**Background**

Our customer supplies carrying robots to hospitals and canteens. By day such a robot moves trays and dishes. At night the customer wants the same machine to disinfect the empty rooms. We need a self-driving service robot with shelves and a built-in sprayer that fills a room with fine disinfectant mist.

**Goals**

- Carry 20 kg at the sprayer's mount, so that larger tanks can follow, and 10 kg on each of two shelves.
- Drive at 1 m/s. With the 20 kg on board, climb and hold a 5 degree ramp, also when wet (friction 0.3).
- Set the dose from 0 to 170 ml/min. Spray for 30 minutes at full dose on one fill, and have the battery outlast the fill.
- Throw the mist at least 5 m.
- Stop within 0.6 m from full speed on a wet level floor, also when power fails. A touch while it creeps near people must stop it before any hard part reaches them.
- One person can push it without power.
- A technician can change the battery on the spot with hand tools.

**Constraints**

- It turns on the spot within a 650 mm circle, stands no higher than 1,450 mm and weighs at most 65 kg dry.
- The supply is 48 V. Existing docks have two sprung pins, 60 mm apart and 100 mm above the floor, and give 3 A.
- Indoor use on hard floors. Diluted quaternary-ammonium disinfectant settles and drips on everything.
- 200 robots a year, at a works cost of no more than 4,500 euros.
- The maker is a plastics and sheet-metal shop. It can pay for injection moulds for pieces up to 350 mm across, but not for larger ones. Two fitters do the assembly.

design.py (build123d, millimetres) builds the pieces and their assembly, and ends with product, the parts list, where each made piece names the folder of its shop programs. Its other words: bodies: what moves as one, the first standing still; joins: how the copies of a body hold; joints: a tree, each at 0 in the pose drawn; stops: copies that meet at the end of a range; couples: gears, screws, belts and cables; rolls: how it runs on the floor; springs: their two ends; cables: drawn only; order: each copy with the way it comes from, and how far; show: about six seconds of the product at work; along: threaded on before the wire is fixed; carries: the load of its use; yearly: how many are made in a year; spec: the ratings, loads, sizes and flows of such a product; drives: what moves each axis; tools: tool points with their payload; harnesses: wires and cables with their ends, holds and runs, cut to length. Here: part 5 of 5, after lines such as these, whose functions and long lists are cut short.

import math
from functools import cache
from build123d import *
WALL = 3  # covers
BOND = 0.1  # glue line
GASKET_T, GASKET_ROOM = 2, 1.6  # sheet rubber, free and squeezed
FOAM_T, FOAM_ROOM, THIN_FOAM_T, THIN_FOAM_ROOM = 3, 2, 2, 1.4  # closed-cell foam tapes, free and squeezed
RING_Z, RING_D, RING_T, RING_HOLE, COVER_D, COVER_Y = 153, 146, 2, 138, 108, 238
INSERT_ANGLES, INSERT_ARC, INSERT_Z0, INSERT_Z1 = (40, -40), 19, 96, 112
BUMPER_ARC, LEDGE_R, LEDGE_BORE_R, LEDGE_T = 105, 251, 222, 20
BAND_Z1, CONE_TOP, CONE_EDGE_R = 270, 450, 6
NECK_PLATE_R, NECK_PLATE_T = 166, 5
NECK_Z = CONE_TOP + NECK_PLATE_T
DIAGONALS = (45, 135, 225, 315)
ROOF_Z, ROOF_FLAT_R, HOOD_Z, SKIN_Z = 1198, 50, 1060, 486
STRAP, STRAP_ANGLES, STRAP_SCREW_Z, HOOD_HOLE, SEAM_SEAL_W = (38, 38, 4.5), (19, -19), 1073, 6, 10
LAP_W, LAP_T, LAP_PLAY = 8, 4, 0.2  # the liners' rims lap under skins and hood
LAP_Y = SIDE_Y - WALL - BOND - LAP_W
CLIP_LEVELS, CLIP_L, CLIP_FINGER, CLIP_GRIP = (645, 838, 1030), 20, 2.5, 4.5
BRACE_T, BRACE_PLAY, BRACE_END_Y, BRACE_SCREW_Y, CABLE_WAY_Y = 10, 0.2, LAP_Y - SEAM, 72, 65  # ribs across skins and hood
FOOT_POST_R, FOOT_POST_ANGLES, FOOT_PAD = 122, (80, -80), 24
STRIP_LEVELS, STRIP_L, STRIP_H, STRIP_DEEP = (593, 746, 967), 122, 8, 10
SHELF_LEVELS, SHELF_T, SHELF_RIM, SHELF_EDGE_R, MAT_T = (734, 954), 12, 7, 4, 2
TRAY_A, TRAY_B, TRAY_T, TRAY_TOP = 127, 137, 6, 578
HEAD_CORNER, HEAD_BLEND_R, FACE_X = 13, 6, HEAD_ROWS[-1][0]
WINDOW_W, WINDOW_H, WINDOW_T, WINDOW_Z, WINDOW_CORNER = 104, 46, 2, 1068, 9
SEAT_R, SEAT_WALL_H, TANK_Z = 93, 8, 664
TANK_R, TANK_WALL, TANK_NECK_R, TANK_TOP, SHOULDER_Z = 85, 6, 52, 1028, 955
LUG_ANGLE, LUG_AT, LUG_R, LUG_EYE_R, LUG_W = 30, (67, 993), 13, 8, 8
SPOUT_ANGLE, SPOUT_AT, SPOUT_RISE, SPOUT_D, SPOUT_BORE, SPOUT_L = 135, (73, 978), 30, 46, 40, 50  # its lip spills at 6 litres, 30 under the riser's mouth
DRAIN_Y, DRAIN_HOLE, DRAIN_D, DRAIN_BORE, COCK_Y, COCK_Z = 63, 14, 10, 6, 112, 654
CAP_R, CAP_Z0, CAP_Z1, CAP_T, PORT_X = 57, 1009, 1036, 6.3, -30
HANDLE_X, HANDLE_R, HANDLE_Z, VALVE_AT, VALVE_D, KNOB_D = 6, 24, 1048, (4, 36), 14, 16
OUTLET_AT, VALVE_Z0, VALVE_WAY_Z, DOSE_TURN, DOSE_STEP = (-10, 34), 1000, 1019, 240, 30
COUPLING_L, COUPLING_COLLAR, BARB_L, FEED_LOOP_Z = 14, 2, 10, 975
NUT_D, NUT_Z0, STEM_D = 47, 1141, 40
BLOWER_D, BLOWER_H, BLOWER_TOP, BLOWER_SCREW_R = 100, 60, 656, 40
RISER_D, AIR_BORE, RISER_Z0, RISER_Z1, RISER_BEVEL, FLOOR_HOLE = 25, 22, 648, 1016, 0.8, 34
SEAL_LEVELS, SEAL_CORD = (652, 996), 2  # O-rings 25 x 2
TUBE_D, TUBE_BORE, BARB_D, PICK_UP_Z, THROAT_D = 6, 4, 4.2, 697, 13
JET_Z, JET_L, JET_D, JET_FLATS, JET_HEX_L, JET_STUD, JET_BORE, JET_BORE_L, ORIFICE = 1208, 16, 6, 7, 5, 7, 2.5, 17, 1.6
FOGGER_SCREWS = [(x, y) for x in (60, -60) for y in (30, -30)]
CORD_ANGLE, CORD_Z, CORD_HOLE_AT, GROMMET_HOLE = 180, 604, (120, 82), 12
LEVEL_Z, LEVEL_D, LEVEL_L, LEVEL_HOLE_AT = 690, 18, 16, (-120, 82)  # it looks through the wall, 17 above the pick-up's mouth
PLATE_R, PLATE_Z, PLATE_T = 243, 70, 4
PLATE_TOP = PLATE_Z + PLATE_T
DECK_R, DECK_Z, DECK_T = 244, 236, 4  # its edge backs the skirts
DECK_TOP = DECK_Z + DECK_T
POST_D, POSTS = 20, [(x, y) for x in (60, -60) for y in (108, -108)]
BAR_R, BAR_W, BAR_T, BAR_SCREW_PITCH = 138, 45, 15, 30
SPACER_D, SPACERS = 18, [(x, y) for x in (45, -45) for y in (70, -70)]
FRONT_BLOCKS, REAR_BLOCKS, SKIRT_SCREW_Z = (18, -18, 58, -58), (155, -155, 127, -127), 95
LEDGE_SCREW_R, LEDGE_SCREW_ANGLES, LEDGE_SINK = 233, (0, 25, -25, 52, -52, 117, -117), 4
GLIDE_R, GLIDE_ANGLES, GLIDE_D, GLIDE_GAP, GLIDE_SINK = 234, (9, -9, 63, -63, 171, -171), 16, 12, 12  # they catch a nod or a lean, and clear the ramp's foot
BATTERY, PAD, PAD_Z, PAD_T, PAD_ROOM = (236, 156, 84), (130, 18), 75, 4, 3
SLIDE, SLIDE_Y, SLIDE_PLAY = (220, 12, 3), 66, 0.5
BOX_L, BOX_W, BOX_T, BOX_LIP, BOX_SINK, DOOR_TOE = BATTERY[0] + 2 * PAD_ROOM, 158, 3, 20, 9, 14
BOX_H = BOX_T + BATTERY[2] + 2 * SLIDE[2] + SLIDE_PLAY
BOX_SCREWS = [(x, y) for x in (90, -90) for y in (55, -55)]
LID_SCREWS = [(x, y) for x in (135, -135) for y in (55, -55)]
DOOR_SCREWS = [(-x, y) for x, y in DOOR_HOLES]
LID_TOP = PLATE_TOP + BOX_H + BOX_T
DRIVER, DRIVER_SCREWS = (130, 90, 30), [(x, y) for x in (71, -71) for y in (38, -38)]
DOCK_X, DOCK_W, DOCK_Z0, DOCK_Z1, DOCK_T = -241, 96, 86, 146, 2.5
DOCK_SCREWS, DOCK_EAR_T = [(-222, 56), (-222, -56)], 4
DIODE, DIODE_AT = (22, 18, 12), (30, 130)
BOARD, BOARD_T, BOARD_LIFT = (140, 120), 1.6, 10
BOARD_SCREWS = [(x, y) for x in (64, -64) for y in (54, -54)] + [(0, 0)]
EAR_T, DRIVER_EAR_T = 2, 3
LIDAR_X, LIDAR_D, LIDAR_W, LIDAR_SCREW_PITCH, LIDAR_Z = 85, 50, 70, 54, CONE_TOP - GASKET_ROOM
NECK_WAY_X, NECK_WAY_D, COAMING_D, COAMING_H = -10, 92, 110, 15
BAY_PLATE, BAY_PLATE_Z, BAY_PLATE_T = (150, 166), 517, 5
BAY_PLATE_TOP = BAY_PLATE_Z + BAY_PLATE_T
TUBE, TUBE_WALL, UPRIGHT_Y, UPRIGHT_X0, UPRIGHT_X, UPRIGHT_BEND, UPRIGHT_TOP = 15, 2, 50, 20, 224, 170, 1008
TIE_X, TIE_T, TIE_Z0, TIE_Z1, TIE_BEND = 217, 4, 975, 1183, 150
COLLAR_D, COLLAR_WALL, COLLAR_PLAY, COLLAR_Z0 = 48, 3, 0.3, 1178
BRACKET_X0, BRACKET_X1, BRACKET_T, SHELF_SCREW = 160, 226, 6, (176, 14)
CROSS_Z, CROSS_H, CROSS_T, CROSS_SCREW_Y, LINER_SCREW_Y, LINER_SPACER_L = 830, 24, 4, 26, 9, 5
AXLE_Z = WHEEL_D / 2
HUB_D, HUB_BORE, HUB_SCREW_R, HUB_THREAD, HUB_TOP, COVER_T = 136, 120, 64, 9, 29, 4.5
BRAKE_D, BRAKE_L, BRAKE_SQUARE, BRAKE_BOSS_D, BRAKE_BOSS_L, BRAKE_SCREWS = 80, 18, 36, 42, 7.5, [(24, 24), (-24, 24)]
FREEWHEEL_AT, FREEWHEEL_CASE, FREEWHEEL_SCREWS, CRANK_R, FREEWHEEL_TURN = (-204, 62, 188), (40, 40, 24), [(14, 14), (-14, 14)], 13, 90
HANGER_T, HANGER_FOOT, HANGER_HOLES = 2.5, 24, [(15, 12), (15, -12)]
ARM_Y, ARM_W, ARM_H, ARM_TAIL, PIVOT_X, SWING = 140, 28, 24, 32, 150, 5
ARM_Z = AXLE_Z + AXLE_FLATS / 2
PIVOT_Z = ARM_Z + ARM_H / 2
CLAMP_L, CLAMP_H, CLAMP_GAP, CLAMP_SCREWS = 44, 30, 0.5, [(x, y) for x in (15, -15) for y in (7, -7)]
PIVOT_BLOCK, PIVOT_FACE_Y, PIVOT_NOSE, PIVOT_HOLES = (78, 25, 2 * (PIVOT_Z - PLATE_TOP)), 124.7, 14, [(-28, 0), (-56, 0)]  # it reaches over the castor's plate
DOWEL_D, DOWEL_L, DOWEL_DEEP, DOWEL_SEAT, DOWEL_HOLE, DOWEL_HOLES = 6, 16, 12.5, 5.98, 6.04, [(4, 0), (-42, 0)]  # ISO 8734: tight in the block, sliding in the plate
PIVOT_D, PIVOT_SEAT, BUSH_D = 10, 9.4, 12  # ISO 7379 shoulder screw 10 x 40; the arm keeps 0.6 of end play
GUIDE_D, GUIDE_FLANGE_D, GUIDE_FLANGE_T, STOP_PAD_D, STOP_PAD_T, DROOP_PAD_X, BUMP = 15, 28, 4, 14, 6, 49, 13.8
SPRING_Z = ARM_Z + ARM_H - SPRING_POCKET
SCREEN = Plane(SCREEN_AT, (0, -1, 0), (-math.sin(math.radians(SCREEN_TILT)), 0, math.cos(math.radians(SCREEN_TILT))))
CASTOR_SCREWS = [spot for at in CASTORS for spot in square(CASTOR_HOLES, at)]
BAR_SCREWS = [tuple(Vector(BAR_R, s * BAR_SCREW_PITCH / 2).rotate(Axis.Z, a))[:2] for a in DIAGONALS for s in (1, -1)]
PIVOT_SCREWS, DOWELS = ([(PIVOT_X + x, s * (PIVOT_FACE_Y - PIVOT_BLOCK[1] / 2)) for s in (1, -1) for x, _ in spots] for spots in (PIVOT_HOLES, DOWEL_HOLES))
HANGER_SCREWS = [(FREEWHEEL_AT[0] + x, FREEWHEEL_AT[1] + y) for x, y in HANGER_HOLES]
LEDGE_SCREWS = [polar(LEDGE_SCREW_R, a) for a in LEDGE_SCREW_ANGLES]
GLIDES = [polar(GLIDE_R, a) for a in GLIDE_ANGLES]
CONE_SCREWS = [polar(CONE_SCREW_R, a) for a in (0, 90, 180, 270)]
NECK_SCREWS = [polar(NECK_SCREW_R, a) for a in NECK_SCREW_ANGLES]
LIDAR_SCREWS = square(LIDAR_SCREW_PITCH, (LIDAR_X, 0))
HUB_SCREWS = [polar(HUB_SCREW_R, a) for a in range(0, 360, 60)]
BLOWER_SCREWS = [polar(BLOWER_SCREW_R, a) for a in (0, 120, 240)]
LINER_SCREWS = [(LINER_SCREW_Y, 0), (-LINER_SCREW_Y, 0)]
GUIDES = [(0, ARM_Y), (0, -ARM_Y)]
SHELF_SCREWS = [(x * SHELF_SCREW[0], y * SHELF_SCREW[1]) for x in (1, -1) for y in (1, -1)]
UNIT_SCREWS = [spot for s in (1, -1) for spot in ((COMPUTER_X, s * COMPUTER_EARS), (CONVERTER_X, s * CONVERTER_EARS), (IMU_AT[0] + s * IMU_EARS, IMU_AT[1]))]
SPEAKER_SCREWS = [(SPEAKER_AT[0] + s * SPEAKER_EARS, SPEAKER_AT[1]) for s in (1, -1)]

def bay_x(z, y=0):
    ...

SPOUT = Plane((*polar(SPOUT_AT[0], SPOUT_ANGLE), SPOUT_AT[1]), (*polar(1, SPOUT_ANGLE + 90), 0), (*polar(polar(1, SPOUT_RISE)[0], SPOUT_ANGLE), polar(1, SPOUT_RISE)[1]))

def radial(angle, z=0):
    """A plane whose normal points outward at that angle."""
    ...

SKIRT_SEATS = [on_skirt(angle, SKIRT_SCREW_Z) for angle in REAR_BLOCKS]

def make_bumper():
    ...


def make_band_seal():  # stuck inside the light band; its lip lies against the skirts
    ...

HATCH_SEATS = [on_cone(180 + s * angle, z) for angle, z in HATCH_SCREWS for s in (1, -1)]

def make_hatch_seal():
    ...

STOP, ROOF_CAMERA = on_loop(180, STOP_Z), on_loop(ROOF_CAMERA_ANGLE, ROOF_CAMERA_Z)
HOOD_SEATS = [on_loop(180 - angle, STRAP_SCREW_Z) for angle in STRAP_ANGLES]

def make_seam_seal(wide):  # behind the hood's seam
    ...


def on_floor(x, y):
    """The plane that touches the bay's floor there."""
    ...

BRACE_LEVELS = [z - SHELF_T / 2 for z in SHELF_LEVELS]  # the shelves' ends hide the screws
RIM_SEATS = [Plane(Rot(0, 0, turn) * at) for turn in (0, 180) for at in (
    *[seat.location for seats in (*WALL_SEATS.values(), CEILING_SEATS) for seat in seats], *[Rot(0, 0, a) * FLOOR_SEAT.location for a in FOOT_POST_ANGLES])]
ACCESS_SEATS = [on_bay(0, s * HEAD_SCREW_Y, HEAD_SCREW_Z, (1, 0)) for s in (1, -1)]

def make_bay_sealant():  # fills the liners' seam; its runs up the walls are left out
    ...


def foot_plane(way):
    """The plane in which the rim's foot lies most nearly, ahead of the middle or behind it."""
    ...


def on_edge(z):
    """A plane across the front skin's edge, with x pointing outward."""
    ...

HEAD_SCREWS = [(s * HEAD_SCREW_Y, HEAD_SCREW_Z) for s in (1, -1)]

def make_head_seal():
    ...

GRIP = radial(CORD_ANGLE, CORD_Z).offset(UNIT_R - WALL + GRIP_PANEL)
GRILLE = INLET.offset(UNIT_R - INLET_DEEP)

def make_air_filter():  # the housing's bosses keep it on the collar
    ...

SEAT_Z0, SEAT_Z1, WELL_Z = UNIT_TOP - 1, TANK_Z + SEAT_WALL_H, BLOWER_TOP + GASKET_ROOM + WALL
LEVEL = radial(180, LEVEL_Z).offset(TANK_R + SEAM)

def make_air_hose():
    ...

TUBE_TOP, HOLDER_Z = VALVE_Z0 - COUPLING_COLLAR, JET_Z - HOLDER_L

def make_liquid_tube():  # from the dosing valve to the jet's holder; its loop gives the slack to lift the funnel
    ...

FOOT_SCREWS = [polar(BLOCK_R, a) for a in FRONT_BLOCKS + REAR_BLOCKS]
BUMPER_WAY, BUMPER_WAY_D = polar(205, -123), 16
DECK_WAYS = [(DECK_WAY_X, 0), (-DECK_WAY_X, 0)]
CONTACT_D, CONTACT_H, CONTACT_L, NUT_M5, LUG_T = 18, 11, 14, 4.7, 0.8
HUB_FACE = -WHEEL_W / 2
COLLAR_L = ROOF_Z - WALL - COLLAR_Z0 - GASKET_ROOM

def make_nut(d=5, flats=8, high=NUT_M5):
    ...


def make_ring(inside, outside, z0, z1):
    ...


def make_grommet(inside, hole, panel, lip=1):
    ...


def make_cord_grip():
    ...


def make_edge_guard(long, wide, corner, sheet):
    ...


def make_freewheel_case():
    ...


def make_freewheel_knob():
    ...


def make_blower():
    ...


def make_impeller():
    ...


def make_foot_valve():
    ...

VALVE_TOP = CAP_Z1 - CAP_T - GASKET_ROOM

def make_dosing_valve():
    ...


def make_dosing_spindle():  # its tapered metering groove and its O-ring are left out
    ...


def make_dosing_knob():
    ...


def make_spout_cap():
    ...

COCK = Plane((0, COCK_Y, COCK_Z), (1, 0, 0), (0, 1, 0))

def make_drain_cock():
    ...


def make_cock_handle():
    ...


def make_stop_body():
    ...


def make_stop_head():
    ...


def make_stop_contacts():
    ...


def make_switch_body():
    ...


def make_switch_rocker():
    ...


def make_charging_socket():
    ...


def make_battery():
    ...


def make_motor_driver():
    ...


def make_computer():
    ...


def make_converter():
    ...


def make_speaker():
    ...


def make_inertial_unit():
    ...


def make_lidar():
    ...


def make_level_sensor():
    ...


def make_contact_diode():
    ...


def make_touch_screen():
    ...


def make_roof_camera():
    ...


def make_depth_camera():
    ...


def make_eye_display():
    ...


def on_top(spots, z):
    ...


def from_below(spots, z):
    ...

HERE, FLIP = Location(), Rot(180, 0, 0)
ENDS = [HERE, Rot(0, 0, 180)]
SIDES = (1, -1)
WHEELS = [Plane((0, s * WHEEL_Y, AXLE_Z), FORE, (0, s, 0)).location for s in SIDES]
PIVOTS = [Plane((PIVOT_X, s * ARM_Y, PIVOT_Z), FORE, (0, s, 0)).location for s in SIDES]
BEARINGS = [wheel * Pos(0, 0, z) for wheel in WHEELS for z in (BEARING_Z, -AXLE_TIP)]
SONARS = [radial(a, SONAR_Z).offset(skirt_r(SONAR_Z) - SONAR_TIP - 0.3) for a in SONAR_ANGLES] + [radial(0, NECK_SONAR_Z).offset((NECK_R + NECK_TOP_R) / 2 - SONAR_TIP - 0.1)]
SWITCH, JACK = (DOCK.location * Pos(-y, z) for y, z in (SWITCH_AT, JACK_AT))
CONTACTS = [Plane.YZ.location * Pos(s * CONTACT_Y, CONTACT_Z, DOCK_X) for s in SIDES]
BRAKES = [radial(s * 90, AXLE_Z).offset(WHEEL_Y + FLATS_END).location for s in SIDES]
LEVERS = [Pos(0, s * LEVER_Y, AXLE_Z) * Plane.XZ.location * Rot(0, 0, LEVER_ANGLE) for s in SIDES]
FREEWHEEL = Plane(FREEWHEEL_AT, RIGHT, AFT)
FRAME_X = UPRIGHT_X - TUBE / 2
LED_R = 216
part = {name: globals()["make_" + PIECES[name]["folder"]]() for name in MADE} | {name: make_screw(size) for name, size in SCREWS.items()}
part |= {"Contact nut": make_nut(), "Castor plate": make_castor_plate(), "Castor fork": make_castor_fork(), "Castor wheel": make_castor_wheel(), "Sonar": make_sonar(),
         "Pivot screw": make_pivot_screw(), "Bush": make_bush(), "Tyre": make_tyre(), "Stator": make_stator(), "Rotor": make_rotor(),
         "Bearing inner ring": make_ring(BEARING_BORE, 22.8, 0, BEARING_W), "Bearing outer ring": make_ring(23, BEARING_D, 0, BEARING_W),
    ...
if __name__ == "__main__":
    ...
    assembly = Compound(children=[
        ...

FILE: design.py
        *[at * part["Castor screw"] for at in from_below(CASTOR_SCREWS, PLATE_Z - 2)],  # Castor screw
        *[at * part["Castor nut"] for at in on_top(CASTOR_SCREWS, PLATE_TOP)],  # Castor nut
        Pos(*BUMPER_WAY, PLATE_Z) * make_edge_guard(BUMPER_WAY_D, BUMPER_WAY_D, BUMPER_WAY_D / 2, PLATE_T),  # Plate edging-1
        *[at * part["Lower post"] for at in on_top(POSTS, PLATE_TOP)],  # Lower post
        *[Pos(PIVOT_X, s * (PIVOT_FACE_Y - PIVOT_BLOCK[1] / 2), PIVOT_Z) * face * part["Pivot block"] for s, face in zip(SIDES, (HERE, FLIP))],  # Pivot block
        *[at * part["Dowel"] for at in on_top(DOWELS, PLATE_TOP + DOWEL_DEEP - DOWEL_L)],  # Dowel
        *[at * Pos(0, 0, PIVOT_FACE_Y - PIVOT_SEAT - ARM_Y) * part["Pivot screw"] for at in PIVOTS],  # Pivot screw
        *[at * face * Pos(0, 0, ARM_W / 2) * part["Bush"] for at in PIVOTS for face in (HERE, FLIP)],  # Bush
        *[at * part["Swing arm"] for at in on_top(GUIDES, ARM_Z)],  # Swing arm
        *[at * part["Axle clamp"] for at in on_top(GUIDES, ARM_Z - CLAMP_GAP)],  # Axle clamp
        *[Pos(*arm) * at * part["Clamp screw"] for arm in GUIDES for at in from_below(CLAMP_SCREWS, ARM_Z - CLAMP_GAP - CLAMP_H)],  # Clamp screw
        *[at * part["Axle"] for at in WHEELS],  # Axle
        *[at * part["Stator"] for at in WHEELS],  # Stator
        *[at * part["Rotor"] for at in WHEELS],  # Rotor
        *[at * part["Encoder head"] for at in WHEELS],  # Encoder head
        *[at * part["Encoder ring"] for at in WHEELS],  # Encoder ring
        *[at * part["Bearing inner ring"] for at in BEARINGS],  # Bearing inner ring
        *[at * part["Bearing outer ring"] for at in BEARINGS],  # Bearing outer ring
        *[at * part["Hub"] for at in WHEELS],  # Hub
        *[at * part["Hub cover"] for at in WHEELS],  # Hub cover
        *[wheel * at * part["Hub screw"] for wheel in WHEELS for at in from_below(HUB_SCREWS, HUB_FACE - COVER_T)],  # Hub screw
        *[at * part["Tyre"] for at in WHEELS],  # Tyre
        *[at * part["Brake"] for at in BRAKES],  # Brake
        *[at * part["Brake disc"] for at in BRAKES],  # Brake disc
        *[at * part["Release lever"] for at in LEVERS],  # Release lever
        *[radial(s * 90, AXLE_Z).location * at * part["Brake screw"] for s in SIDES for at in from_below(BRAKE_SCREWS, ARM_Y - ARM_W / 2)],  # Brake screw
        *[at * part["Spring"] for at in on_top(GUIDES, SPRING_Z)],  # Spring
        *[at * part["Spring guide"] for at in on_top(GUIDES, DECK_Z)],  # Spring guide
        *[Pos(x, 0, 0) * at * part["Stop pad"] for x, z in ((DROOP_PAD_X, PLATE_TOP), (0, SPRING_Z + BUMP)) for at in on_top(GUIDES, z)],  # Stop pad
        Pos(0, 0, PLATE_TOP) * ENDS[1] * part["Battery box"],  # Battery box-1
        Pos(0, 0, PLATE_TOP) * ENDS[1] * part["Battery door"],  # Battery door-1
        *[at * part["Door screw"] for at in on_top(DOOR_SCREWS, PLATE_TOP + BOX_T)],  # Door screw
        *[radial(a, PLATE_TOP + PAD_Z).offset(BOX_L / 2 - PAD_T).location * part["Battery pad"] for a in (0, 180)],  # Battery pad
        *[Pos(0, s * SLIDE_Y, PLATE_TOP + z) * part["Slide strip"] for z in (BOX_T, BOX_H - SLIDE[2]) for s in SIDES],  # Slide strip
        HERE * make_battery(),  # Battery-1
        Pos(0, 0, PLATE_TOP + BOX_H) * part["Battery lid"],  # Battery lid-1
        HERE * make_motor_driver(),  # Motor driver-1
        *[at * part["Floor screw"] for at in on_top(BOX_SCREWS, PLATE_TOP + BOX_T)],  # Floor screw
        *[at * part["Box screw"] for at in on_top(LID_SCREWS, LID_TOP) + on_top(DRIVER_SCREWS, LID_TOP + DRIVER_EAR_T)],  # Box screw
        HERE * part["Charging block"],  # Charging block-1

        *[at * part["Dock screw"] for at in on_top(DOCK_SCREWS, PLATE_TOP + DOCK_EAR_T)],  # Dock screw
        Plane.YZ.location * Pos(*DIODE_AT, DOCK_X + DOCK_T) * make_contact_diode(),  # Contact diode-1
        *[at * part["Charging contact"] for at in CONTACTS],  # Charging contact
        *[at * Pos(0, 0, z) * part["Contact nut"] for z in (DOCK_T, DOCK_T + NUT_M5 + LUG_T) for at in CONTACTS],  # Contact nut
        JACK * make_charging_socket(),  # Charging socket-1
        JACK * Pos(0, 0, -DOCK_T - 2) * make_nut(8, 10, 2),  # Socket nut-1
        SWITCH * make_switch_body(),  # Main switch-1
        SWITCH * make_switch_rocker(),  # Switch rocker-1
        Pos(0, 0, DECK_Z) * part["Deck"],  # Deck-1
        *[at * part["Deck edging"] for at in on_top(DECK_WAYS, DECK_Z)],  # Deck edging
        Pos(*FREEWHEEL_AT[:2], DECK_Z) * FLIP * part["Freewheel hanger"],  # Freewheel hanger-1
        FREEWHEEL.location * make_freewheel_case(),  # Freewheel case-1
        *[FREEWHEEL.location * at * part["Freewheel screw"] for at in from_below(FREEWHEEL_SCREWS, -HANGER_T)],  # Freewheel screw
        FREEWHEEL.location * make_freewheel_knob(),  # Freewheel knob-1
        *[Rot(0, 0, a) * Pos(BAR_R, 0, DECK_TOP) * part["Upper post"] for a in DIAGONALS],  # Upper post
        *[at * part["Board standoff"] for at in on_top(BOARD_SCREWS, DECK_TOP)],  # Board standoff
        Pos(0, 0, DECK_TOP + BOARD_LIFT) * part["Control board"],  # Control board-1
        *[at * part["Board screw"] for at in on_top(BOARD_SCREWS, DECK_TOP + BOARD_LIFT + BOARD_T)],  # Board screw
        HERE * make_computer(),  # Computer-1
        HERE * make_converter(),  # Converter-1
        HERE * make_speaker(),  # Speaker-1
        HERE * make_inertial_unit(),  # Inertial unit-1
        Pos(0, 0, DECK_TOP) * make_ring(2 * LED_R - 8, 2 * LED_R + 8, 0, 4),  # LED strip-1
        *[at * part["Unit screw"] for at in on_top(UNIT_SCREWS, DECK_TOP + EAR_T) + on_top(SPEAKER_SCREWS, PLATE_TOP + EAR_T) + from_below(HANGER_SCREWS, DECK_Z - HANGER_T)],  # Unit screw
        HERE * part["Front skirt"],  # Front skirt-1
        HERE * part["Rear skirt"],  # Rear skirt-1
        HERE * part["Front panel"],  # Front panel-1
        *[end * Rot(0, 0, a) * Pos(-sunk, 0, 0) * part["Red insert"] for end, sunk in zip(ENDS, (0, WALL + 2 * BOND)) for a in INSERT_ANGLES],  # Red insert
        *[end * part["Wheel ring"] for end in ENDS],  # Wheel ring
        *[end * radial(90, RING_Z).offset(COVER_Y - 3).location * part["Wheel cover"] for end in ENDS],  # Wheel cover
        *[Rot(0, 0, a) * part["Skirt block"] for a in FRONT_BLOCKS],  # Skirt block
        *[Rot(0, 0, a) * part["Rear block"] for a in REAR_BLOCKS],  # Rear block
        *[at.location * part["Sonar"] for at in SONARS],  # Sonar
        Pos(0, 0, PLATE_Z - LEDGE_T) * part["Bumper carrier"],  # Bumper carrier-1
        HERE * make_bumper(),  # Bumper-1
        *[at * part["Carrier screw"] for at in from_below(LEDGE_SCREWS, PLATE_Z - LEDGE_T + LEDGE_SINK)],  # Carrier screw
        *[at * part["Glide"] for at in on_top(GLIDES, GLIDE_GAP)],  # Glide
        *[at * part["Glide screw"] for at in from_below(GLIDES, GLIDE_GAP + GLIDE_SINK)],  # Glide screw
        HERE * part["Light band"],  # Light band-1
        HERE * make_band_seal(),  # Band seal-1
        HERE * part["Cone"],  # Cone-1
        *[at * part["Cone screw"] for at in from_below(CONE_SCREWS, CONE_TOP - WALL)],  # Cone screw
        HERE * part["Hatch"],  # Hatch-1
        HERE * make_hatch_seal(),  # Hatch seal-1
        *[at.location * part["Hatch block"] for at in HATCH_SEATS],  # Hatch block
        Pos(0, 0, CONE_TOP) * part["Neck plate"],  # Neck plate-1
        Pos(NECK_WAY_X, 0, CONE_TOP) * make_edge_guard(NECK_WAY_D, NECK_WAY_D, NECK_WAY_D / 2, NECK_PLATE_T),  # Neck edging-1
        HERE * make_lidar(),  # Lidar-1
        Pos(LIDAR_X, 0, CONE_TOP - GASKET_T) * part["Lidar gasket"],  # Lidar gasket-1
        Pos(NECK_WAY_X, 0, NECK_Z) * part["Coaming"],  # Coaming-1
        *[at * part["Lidar screw"] for at in on_top(LIDAR_SCREWS, NECK_Z)],  # Lidar screw
        HERE * part["Neck"],  # Neck-1
        *[at * part["Neck spacer"] for at in on_top(SPACERS, NECK_Z)],  # Neck spacer
        *[at * part["Post screw"] for at in from_below(POSTS, PLATE_Z) + on_top(POSTS, DECK_TOP) + from_below(SPACERS, CONE_TOP) + on_top(SPACERS, BAY_PLATE_TOP)],  # Post screw
        *[at * part["Frame screw"] for at in from_below(PIVOT_SCREWS, PLATE_Z) + from_below(BAR_SCREWS, DECK_Z) + on_top(GUIDES, DECK_TOP) + on_top(BAR_SCREWS, NECK_Z)],  # Frame screw
        Pos(0, 0, BAY_PLATE_Z) * part["Bay plate"],  # Bay plate-1
        *[end * Pos(0, s * UPRIGHT_Y, BAY_PLATE_TOP + TUBE / 2) * part["Upright"] for end in ENDS for s in SIDES],  # Upright
        HERE * part["Roof tie"],  # Roof tie-1
        Pos(0, 0, COLLAR_Z0) * part["Roof collar"],  # Roof collar-1
        *[end * Pos(0, 0, z - SHELF_T - BRACKET_T) * part["Shelf bracket"] for end in ENDS for z in SHELF_LEVELS],  # Shelf bracket
        *[end * radial(0, CROSS_Z).offset(FRAME_X).location * part["Cross bar"] for end in ENDS],  # Cross bar
        *[end * part["Skin block"] for end in ENDS],  # Skin block
        HERE * part["Front skin"],  # Front skin-1
        ENDS[1] * part["Rear skin"],  # Rear skin-1
        HERE * part["Hood"],  # Hood-1
        *[Rot(0, 0, a) * part["Hood strap"] for a in STRAP_ANGLES],  # Hood strap
        *[Rot(0, 0, a) * part["Front seam seal"] for a in STRAP_ANGLES],  # Front seam seal
        ENDS[1] * part["Rear strap"],  # Rear strap-1
        ENDS[1] * make_seam_seal(2 * BRACE_END_Y),  # Rear seam seal-1
        *[end * Pos(0, 0, BRACE_LEVELS[0] - BRACE_T / 2) * part["Lower rib"] for end in ENDS],  # Lower rib
        *[end * Pos(0, 0, BRACE_LEVELS[1] - BRACE_T / 2) * part["Upper rib"] for end in ENDS],  # Upper rib
        *[end * part["Hood rib"] for end in ENDS],  # Hood rib
        *[end * Rot(0, 0, a) * part["Foot post"] for end in ENDS for a in FOOT_POST_ANGLES],  # Foot post
        *[end * on_edge(z).location * face * Pos(0, 0, -LAP_W / 2) * part["Rim clip"] for end in ENDS for z in CLIP_LEVELS for face in (HERE, FLIP)],  # Rim clip
        *[Pos(0, 0, z) * part["Roof gasket"] for z in (COLLAR_Z0 + COLLAR_L, ROOF_Z)],  # Roof gasket
        HERE * part["Left liner"],  # Left liner-1
        HERE * part["Right liner"],  # Right liner-1
        *[end * at.location * part["Rim lap"] for end in ENDS for at in (Plane.XZ.offset(-LAP_Y - LAP_W), radial(90).offset(LAP_Y))],  # Rim lap
        *[end * foot_plane(1).location * part["Foot lap"] for end in ENDS],  # Foot lap
        *[end * foot_plane(-1).location * part["Mirrored foot lap"] for end in ENDS],  # Mirrored foot lap
        *[end * part["Rim seal"] for end in ENDS],  # Rim seal
        *[at.offset(BOND / 2).location * part["Rim screw"] for at in RIM_SEATS],  # Rim screw
        *[at.offset(BOND / 2).location * part["Access plug"] for at in ACCESS_SEATS],  # Access plug
        HERE * make_bay_sealant(),  # Bay sealant-1
        *[end * radial(0, CROSS_Z).location * at * part["Liner spacer"] for end in ENDS for at in from_below(LINER_SCREWS, FRAME_X)],  # Liner spacer
        *[end * radial(0, CROSS_Z).location * at * part["Liner screw"] for end in ENDS for at in from_below(LINER_SCREWS, FRAME_X - LINER_SPACER_L - WALL - 2 * BOND)],  # Liner screw
        *[radial(180, z - BOND).offset(min(bay_x(z - STRIP_H / 2), bay_x(z + STRIP_H / 2)) - 0.5).location * part["Sensor strip"] for z in STRIP_LEVELS],  # Sensor strip
        HERE * part["Head"],  # Head-1
        HERE * make_head_seal(),  # Head seal-1
        radial(0, WINDOW_Z).offset(FACE_X - WINDOW_T).location * part["Head window"],  # Head window-1
        HERE * make_eye_display(),  # Eye display-1
        HERE * make_depth_camera(),  # Depth camera-1
        SCREEN.location * part["Screen housing"],  # Screen housing-1
        HERE * make_touch_screen(),  # Touch screen-1
        HERE * make_roof_camera(),  # Roof camera-1
        STOP.location * make_stop_body(),  # Stop button-1
        STOP.location * make_stop_head(),  # Stop head-1
        STOP.location * Pos(0, 0, -WALL - 4.2) * make_ring(16, 20, 0, 4),  # Stop nut-1
        STOP.location * Rot(0, 0, 90) * make_stop_contacts(),  # Stop contacts-1
        *[at * part["Cover screw"] for at in from_below(FOOT_SCREWS, PLATE_Z) + from_below(NECK_SCREWS, CONE_TOP)],  # Cover screw
        *[end * Plane.YZ.location * at * part["Cover screw"] for end in ENDS for at in from_below([(s * CROSS_SCREW_Y, CROSS_Z) for s in SIDES], FRAME_X)],  # Cover screw
        *[Plane.YZ.location * at * part["Cover screw"] for at in from_below(HEAD_SCREWS, TIE_X)],  # Cover screw
        *[at.offset(THIN_FOAM_ROOM + WALL + BOND).location * part["Cover screw"] for at in HATCH_SEATS],  # Cover screw
        *[at.location * part["Cover screw"] for at in SKIRT_SEATS + HOOD_SEATS],  # Cover screw
        *[end * Pos(0, 0, z) * part["Shelf"] for z in SHELF_LEVELS for end in ENDS],  # Shelf
        *[at * part["Shelf screw"] for z in SHELF_LEVELS for at in on_top(SHELF_SCREWS, z - MAT_T)],  # Shelf screw
        *[Pos(0, 0, z - MAT_T) * part["Mat"] for z in SHELF_LEVELS],  # Mat
        *[at * part["Tray standoff"] for at in on_top(FOGGER_SCREWS, BAY_PLATE_TOP)],  # Tray standoff
        Pos(0, 0, TRAY_TOP - TRAY_T) * part["Bay tray"],  # Bay tray-1
        HERE * part["Blower housing"],  # Blower housing-1
        HERE * part["Air inlet"],  # Air inlet-1
        GRILLE.location * make_air_filter(),  # Air filter-1
        on_floor(*CORD_HOLE_AT).location * part["Grommet"],  # Cord grommet-1
        *[on_floor(*spot).location * part["Grommet"] for spot in FOGGER_SCREWS],  # Floor grommet
        on_floor(*LEVEL_HOLE_AT).location * make_grommet(4.3, GROMMET_HOLE, WALL),  # Sensor grommet-1
        GRIP.location * make_cord_grip(),  # Cord grip-1
        HERE * part["Tank seat"],  # Tank seat-1
        HERE * make_blower(),  # Blower-1
        HERE * make_impeller(),  # Impeller-1
        Pos(0, 0, BLOWER_TOP) * part["Blower gasket"],  # Blower gasket-1
        *[at * part["Blower screw"] for at in on_top(BLOWER_SCREWS, BLOWER_TOP + WALL)],  # Blower screw
        *[at * part["Fogger screw"] for at in on_top(FOGGER_SCREWS, SEAT_Z0 + WALL)],  # Fogger screw
        LEVEL.location * make_level_sensor(),  # Level sensor-1
        HERE * part["Tank"],  # Tank-1
        Rot(0, 0, LUG_ANGLE) * Plane.XZ.location * Pos(*LUG_AT, -LUG_W / 2) * part["Tank lug"],  # Tank lug-1
        SPOUT.location * make_ring(SPOUT_BORE, SPOUT_D, 0, SPOUT_L),  # Spout-1
        SPOUT.offset(SPOUT_L).location * make_ring(SPOUT_BORE - 2, SPOUT_D - 0.4, 0, GASKET_T),  # Spout seal-1
        SPOUT.offset(SPOUT_L).location * make_spout_cap(),  # Spout cap-1
        Pos(0, DRAIN_Y, TANK_Z + TANK_WALL) * make_grommet(DRAIN_D - 0.8, DRAIN_HOLE, TANK_WALL),  # Drain grommet-1
        HERE * make_drain_cock(),  # Drain cock-1
        Pos(COCK.origin) * make_cock_handle(),  # Cock handle-1
        Pos(0, 0, TANK_Z + TANK_WALL) * make_grommet(RISER_D - 1.4, FLOOR_HOLE, TANK_WALL, 2),  # Tank grommet-1
        Pos(0, 0, RISER_Z0) * part["Riser"],  # Riser-1
        *[Pos(0, 0, z) * part["Riser seal"] for z in SEAL_LEVELS],  # Riser seal
        HERE * part["Tank cap"],  # Tank cap-1
        HERE * part["Cap ring"],  # Cap ring-1
        Pos(0, 0, CAP_Z1 - CAP_T - GASKET_T) * part["Cap gasket"],  # Cap gasket-1
        HERE * make_dosing_valve(),  # Dosing valve-1
        Pos(*VALVE_AT, VALVE_TOP) * make_ring(VALVE_D, VALVE_D + 5, 0, GASKET_T),  # Valve washer-1
        Pos(*VALVE_AT, CAP_Z1) * make_nut(VALVE_D, 17, 3),  # Valve nut-1
        HERE * make_dosing_spindle(),  # Dosing spindle-1
        HERE * make_dosing_knob(),  # Dosing knob-1
        *[at * part["Tube coupling"] for at in on_top([VALVE_AT, OUTLET_AT], TUBE_TOP - BARB_L)],  # Tube coupling
        Pos(*VALVE_AT) * make_ring(TUBE_BORE, TUBE_D, PICK_UP_Z, TUBE_TOP),  # Suction tube-1
        HERE * make_liquid_tube(),  # Liquid tube-1
        Pos(*VALVE_AT, PICK_UP_Z) * make_foot_valve(),  # Foot valve-1
        HERE * make_air_hose(),  # Air hose-1
        HERE * part["Funnel"],  # Funnel-1
        HERE * part["Funnel rim"],  # Funnel rim-1
        Pos(0, 0, NUT_Z0) * part["Funnel nut"],  # Funnel nut-1
        Pos(0, 0, HOLDER_Z) * part["Jet holder"],  # Jet holder-1
        Pos(0, 0, JET_Z) * part["Jet"],  # Jet-1
    ])
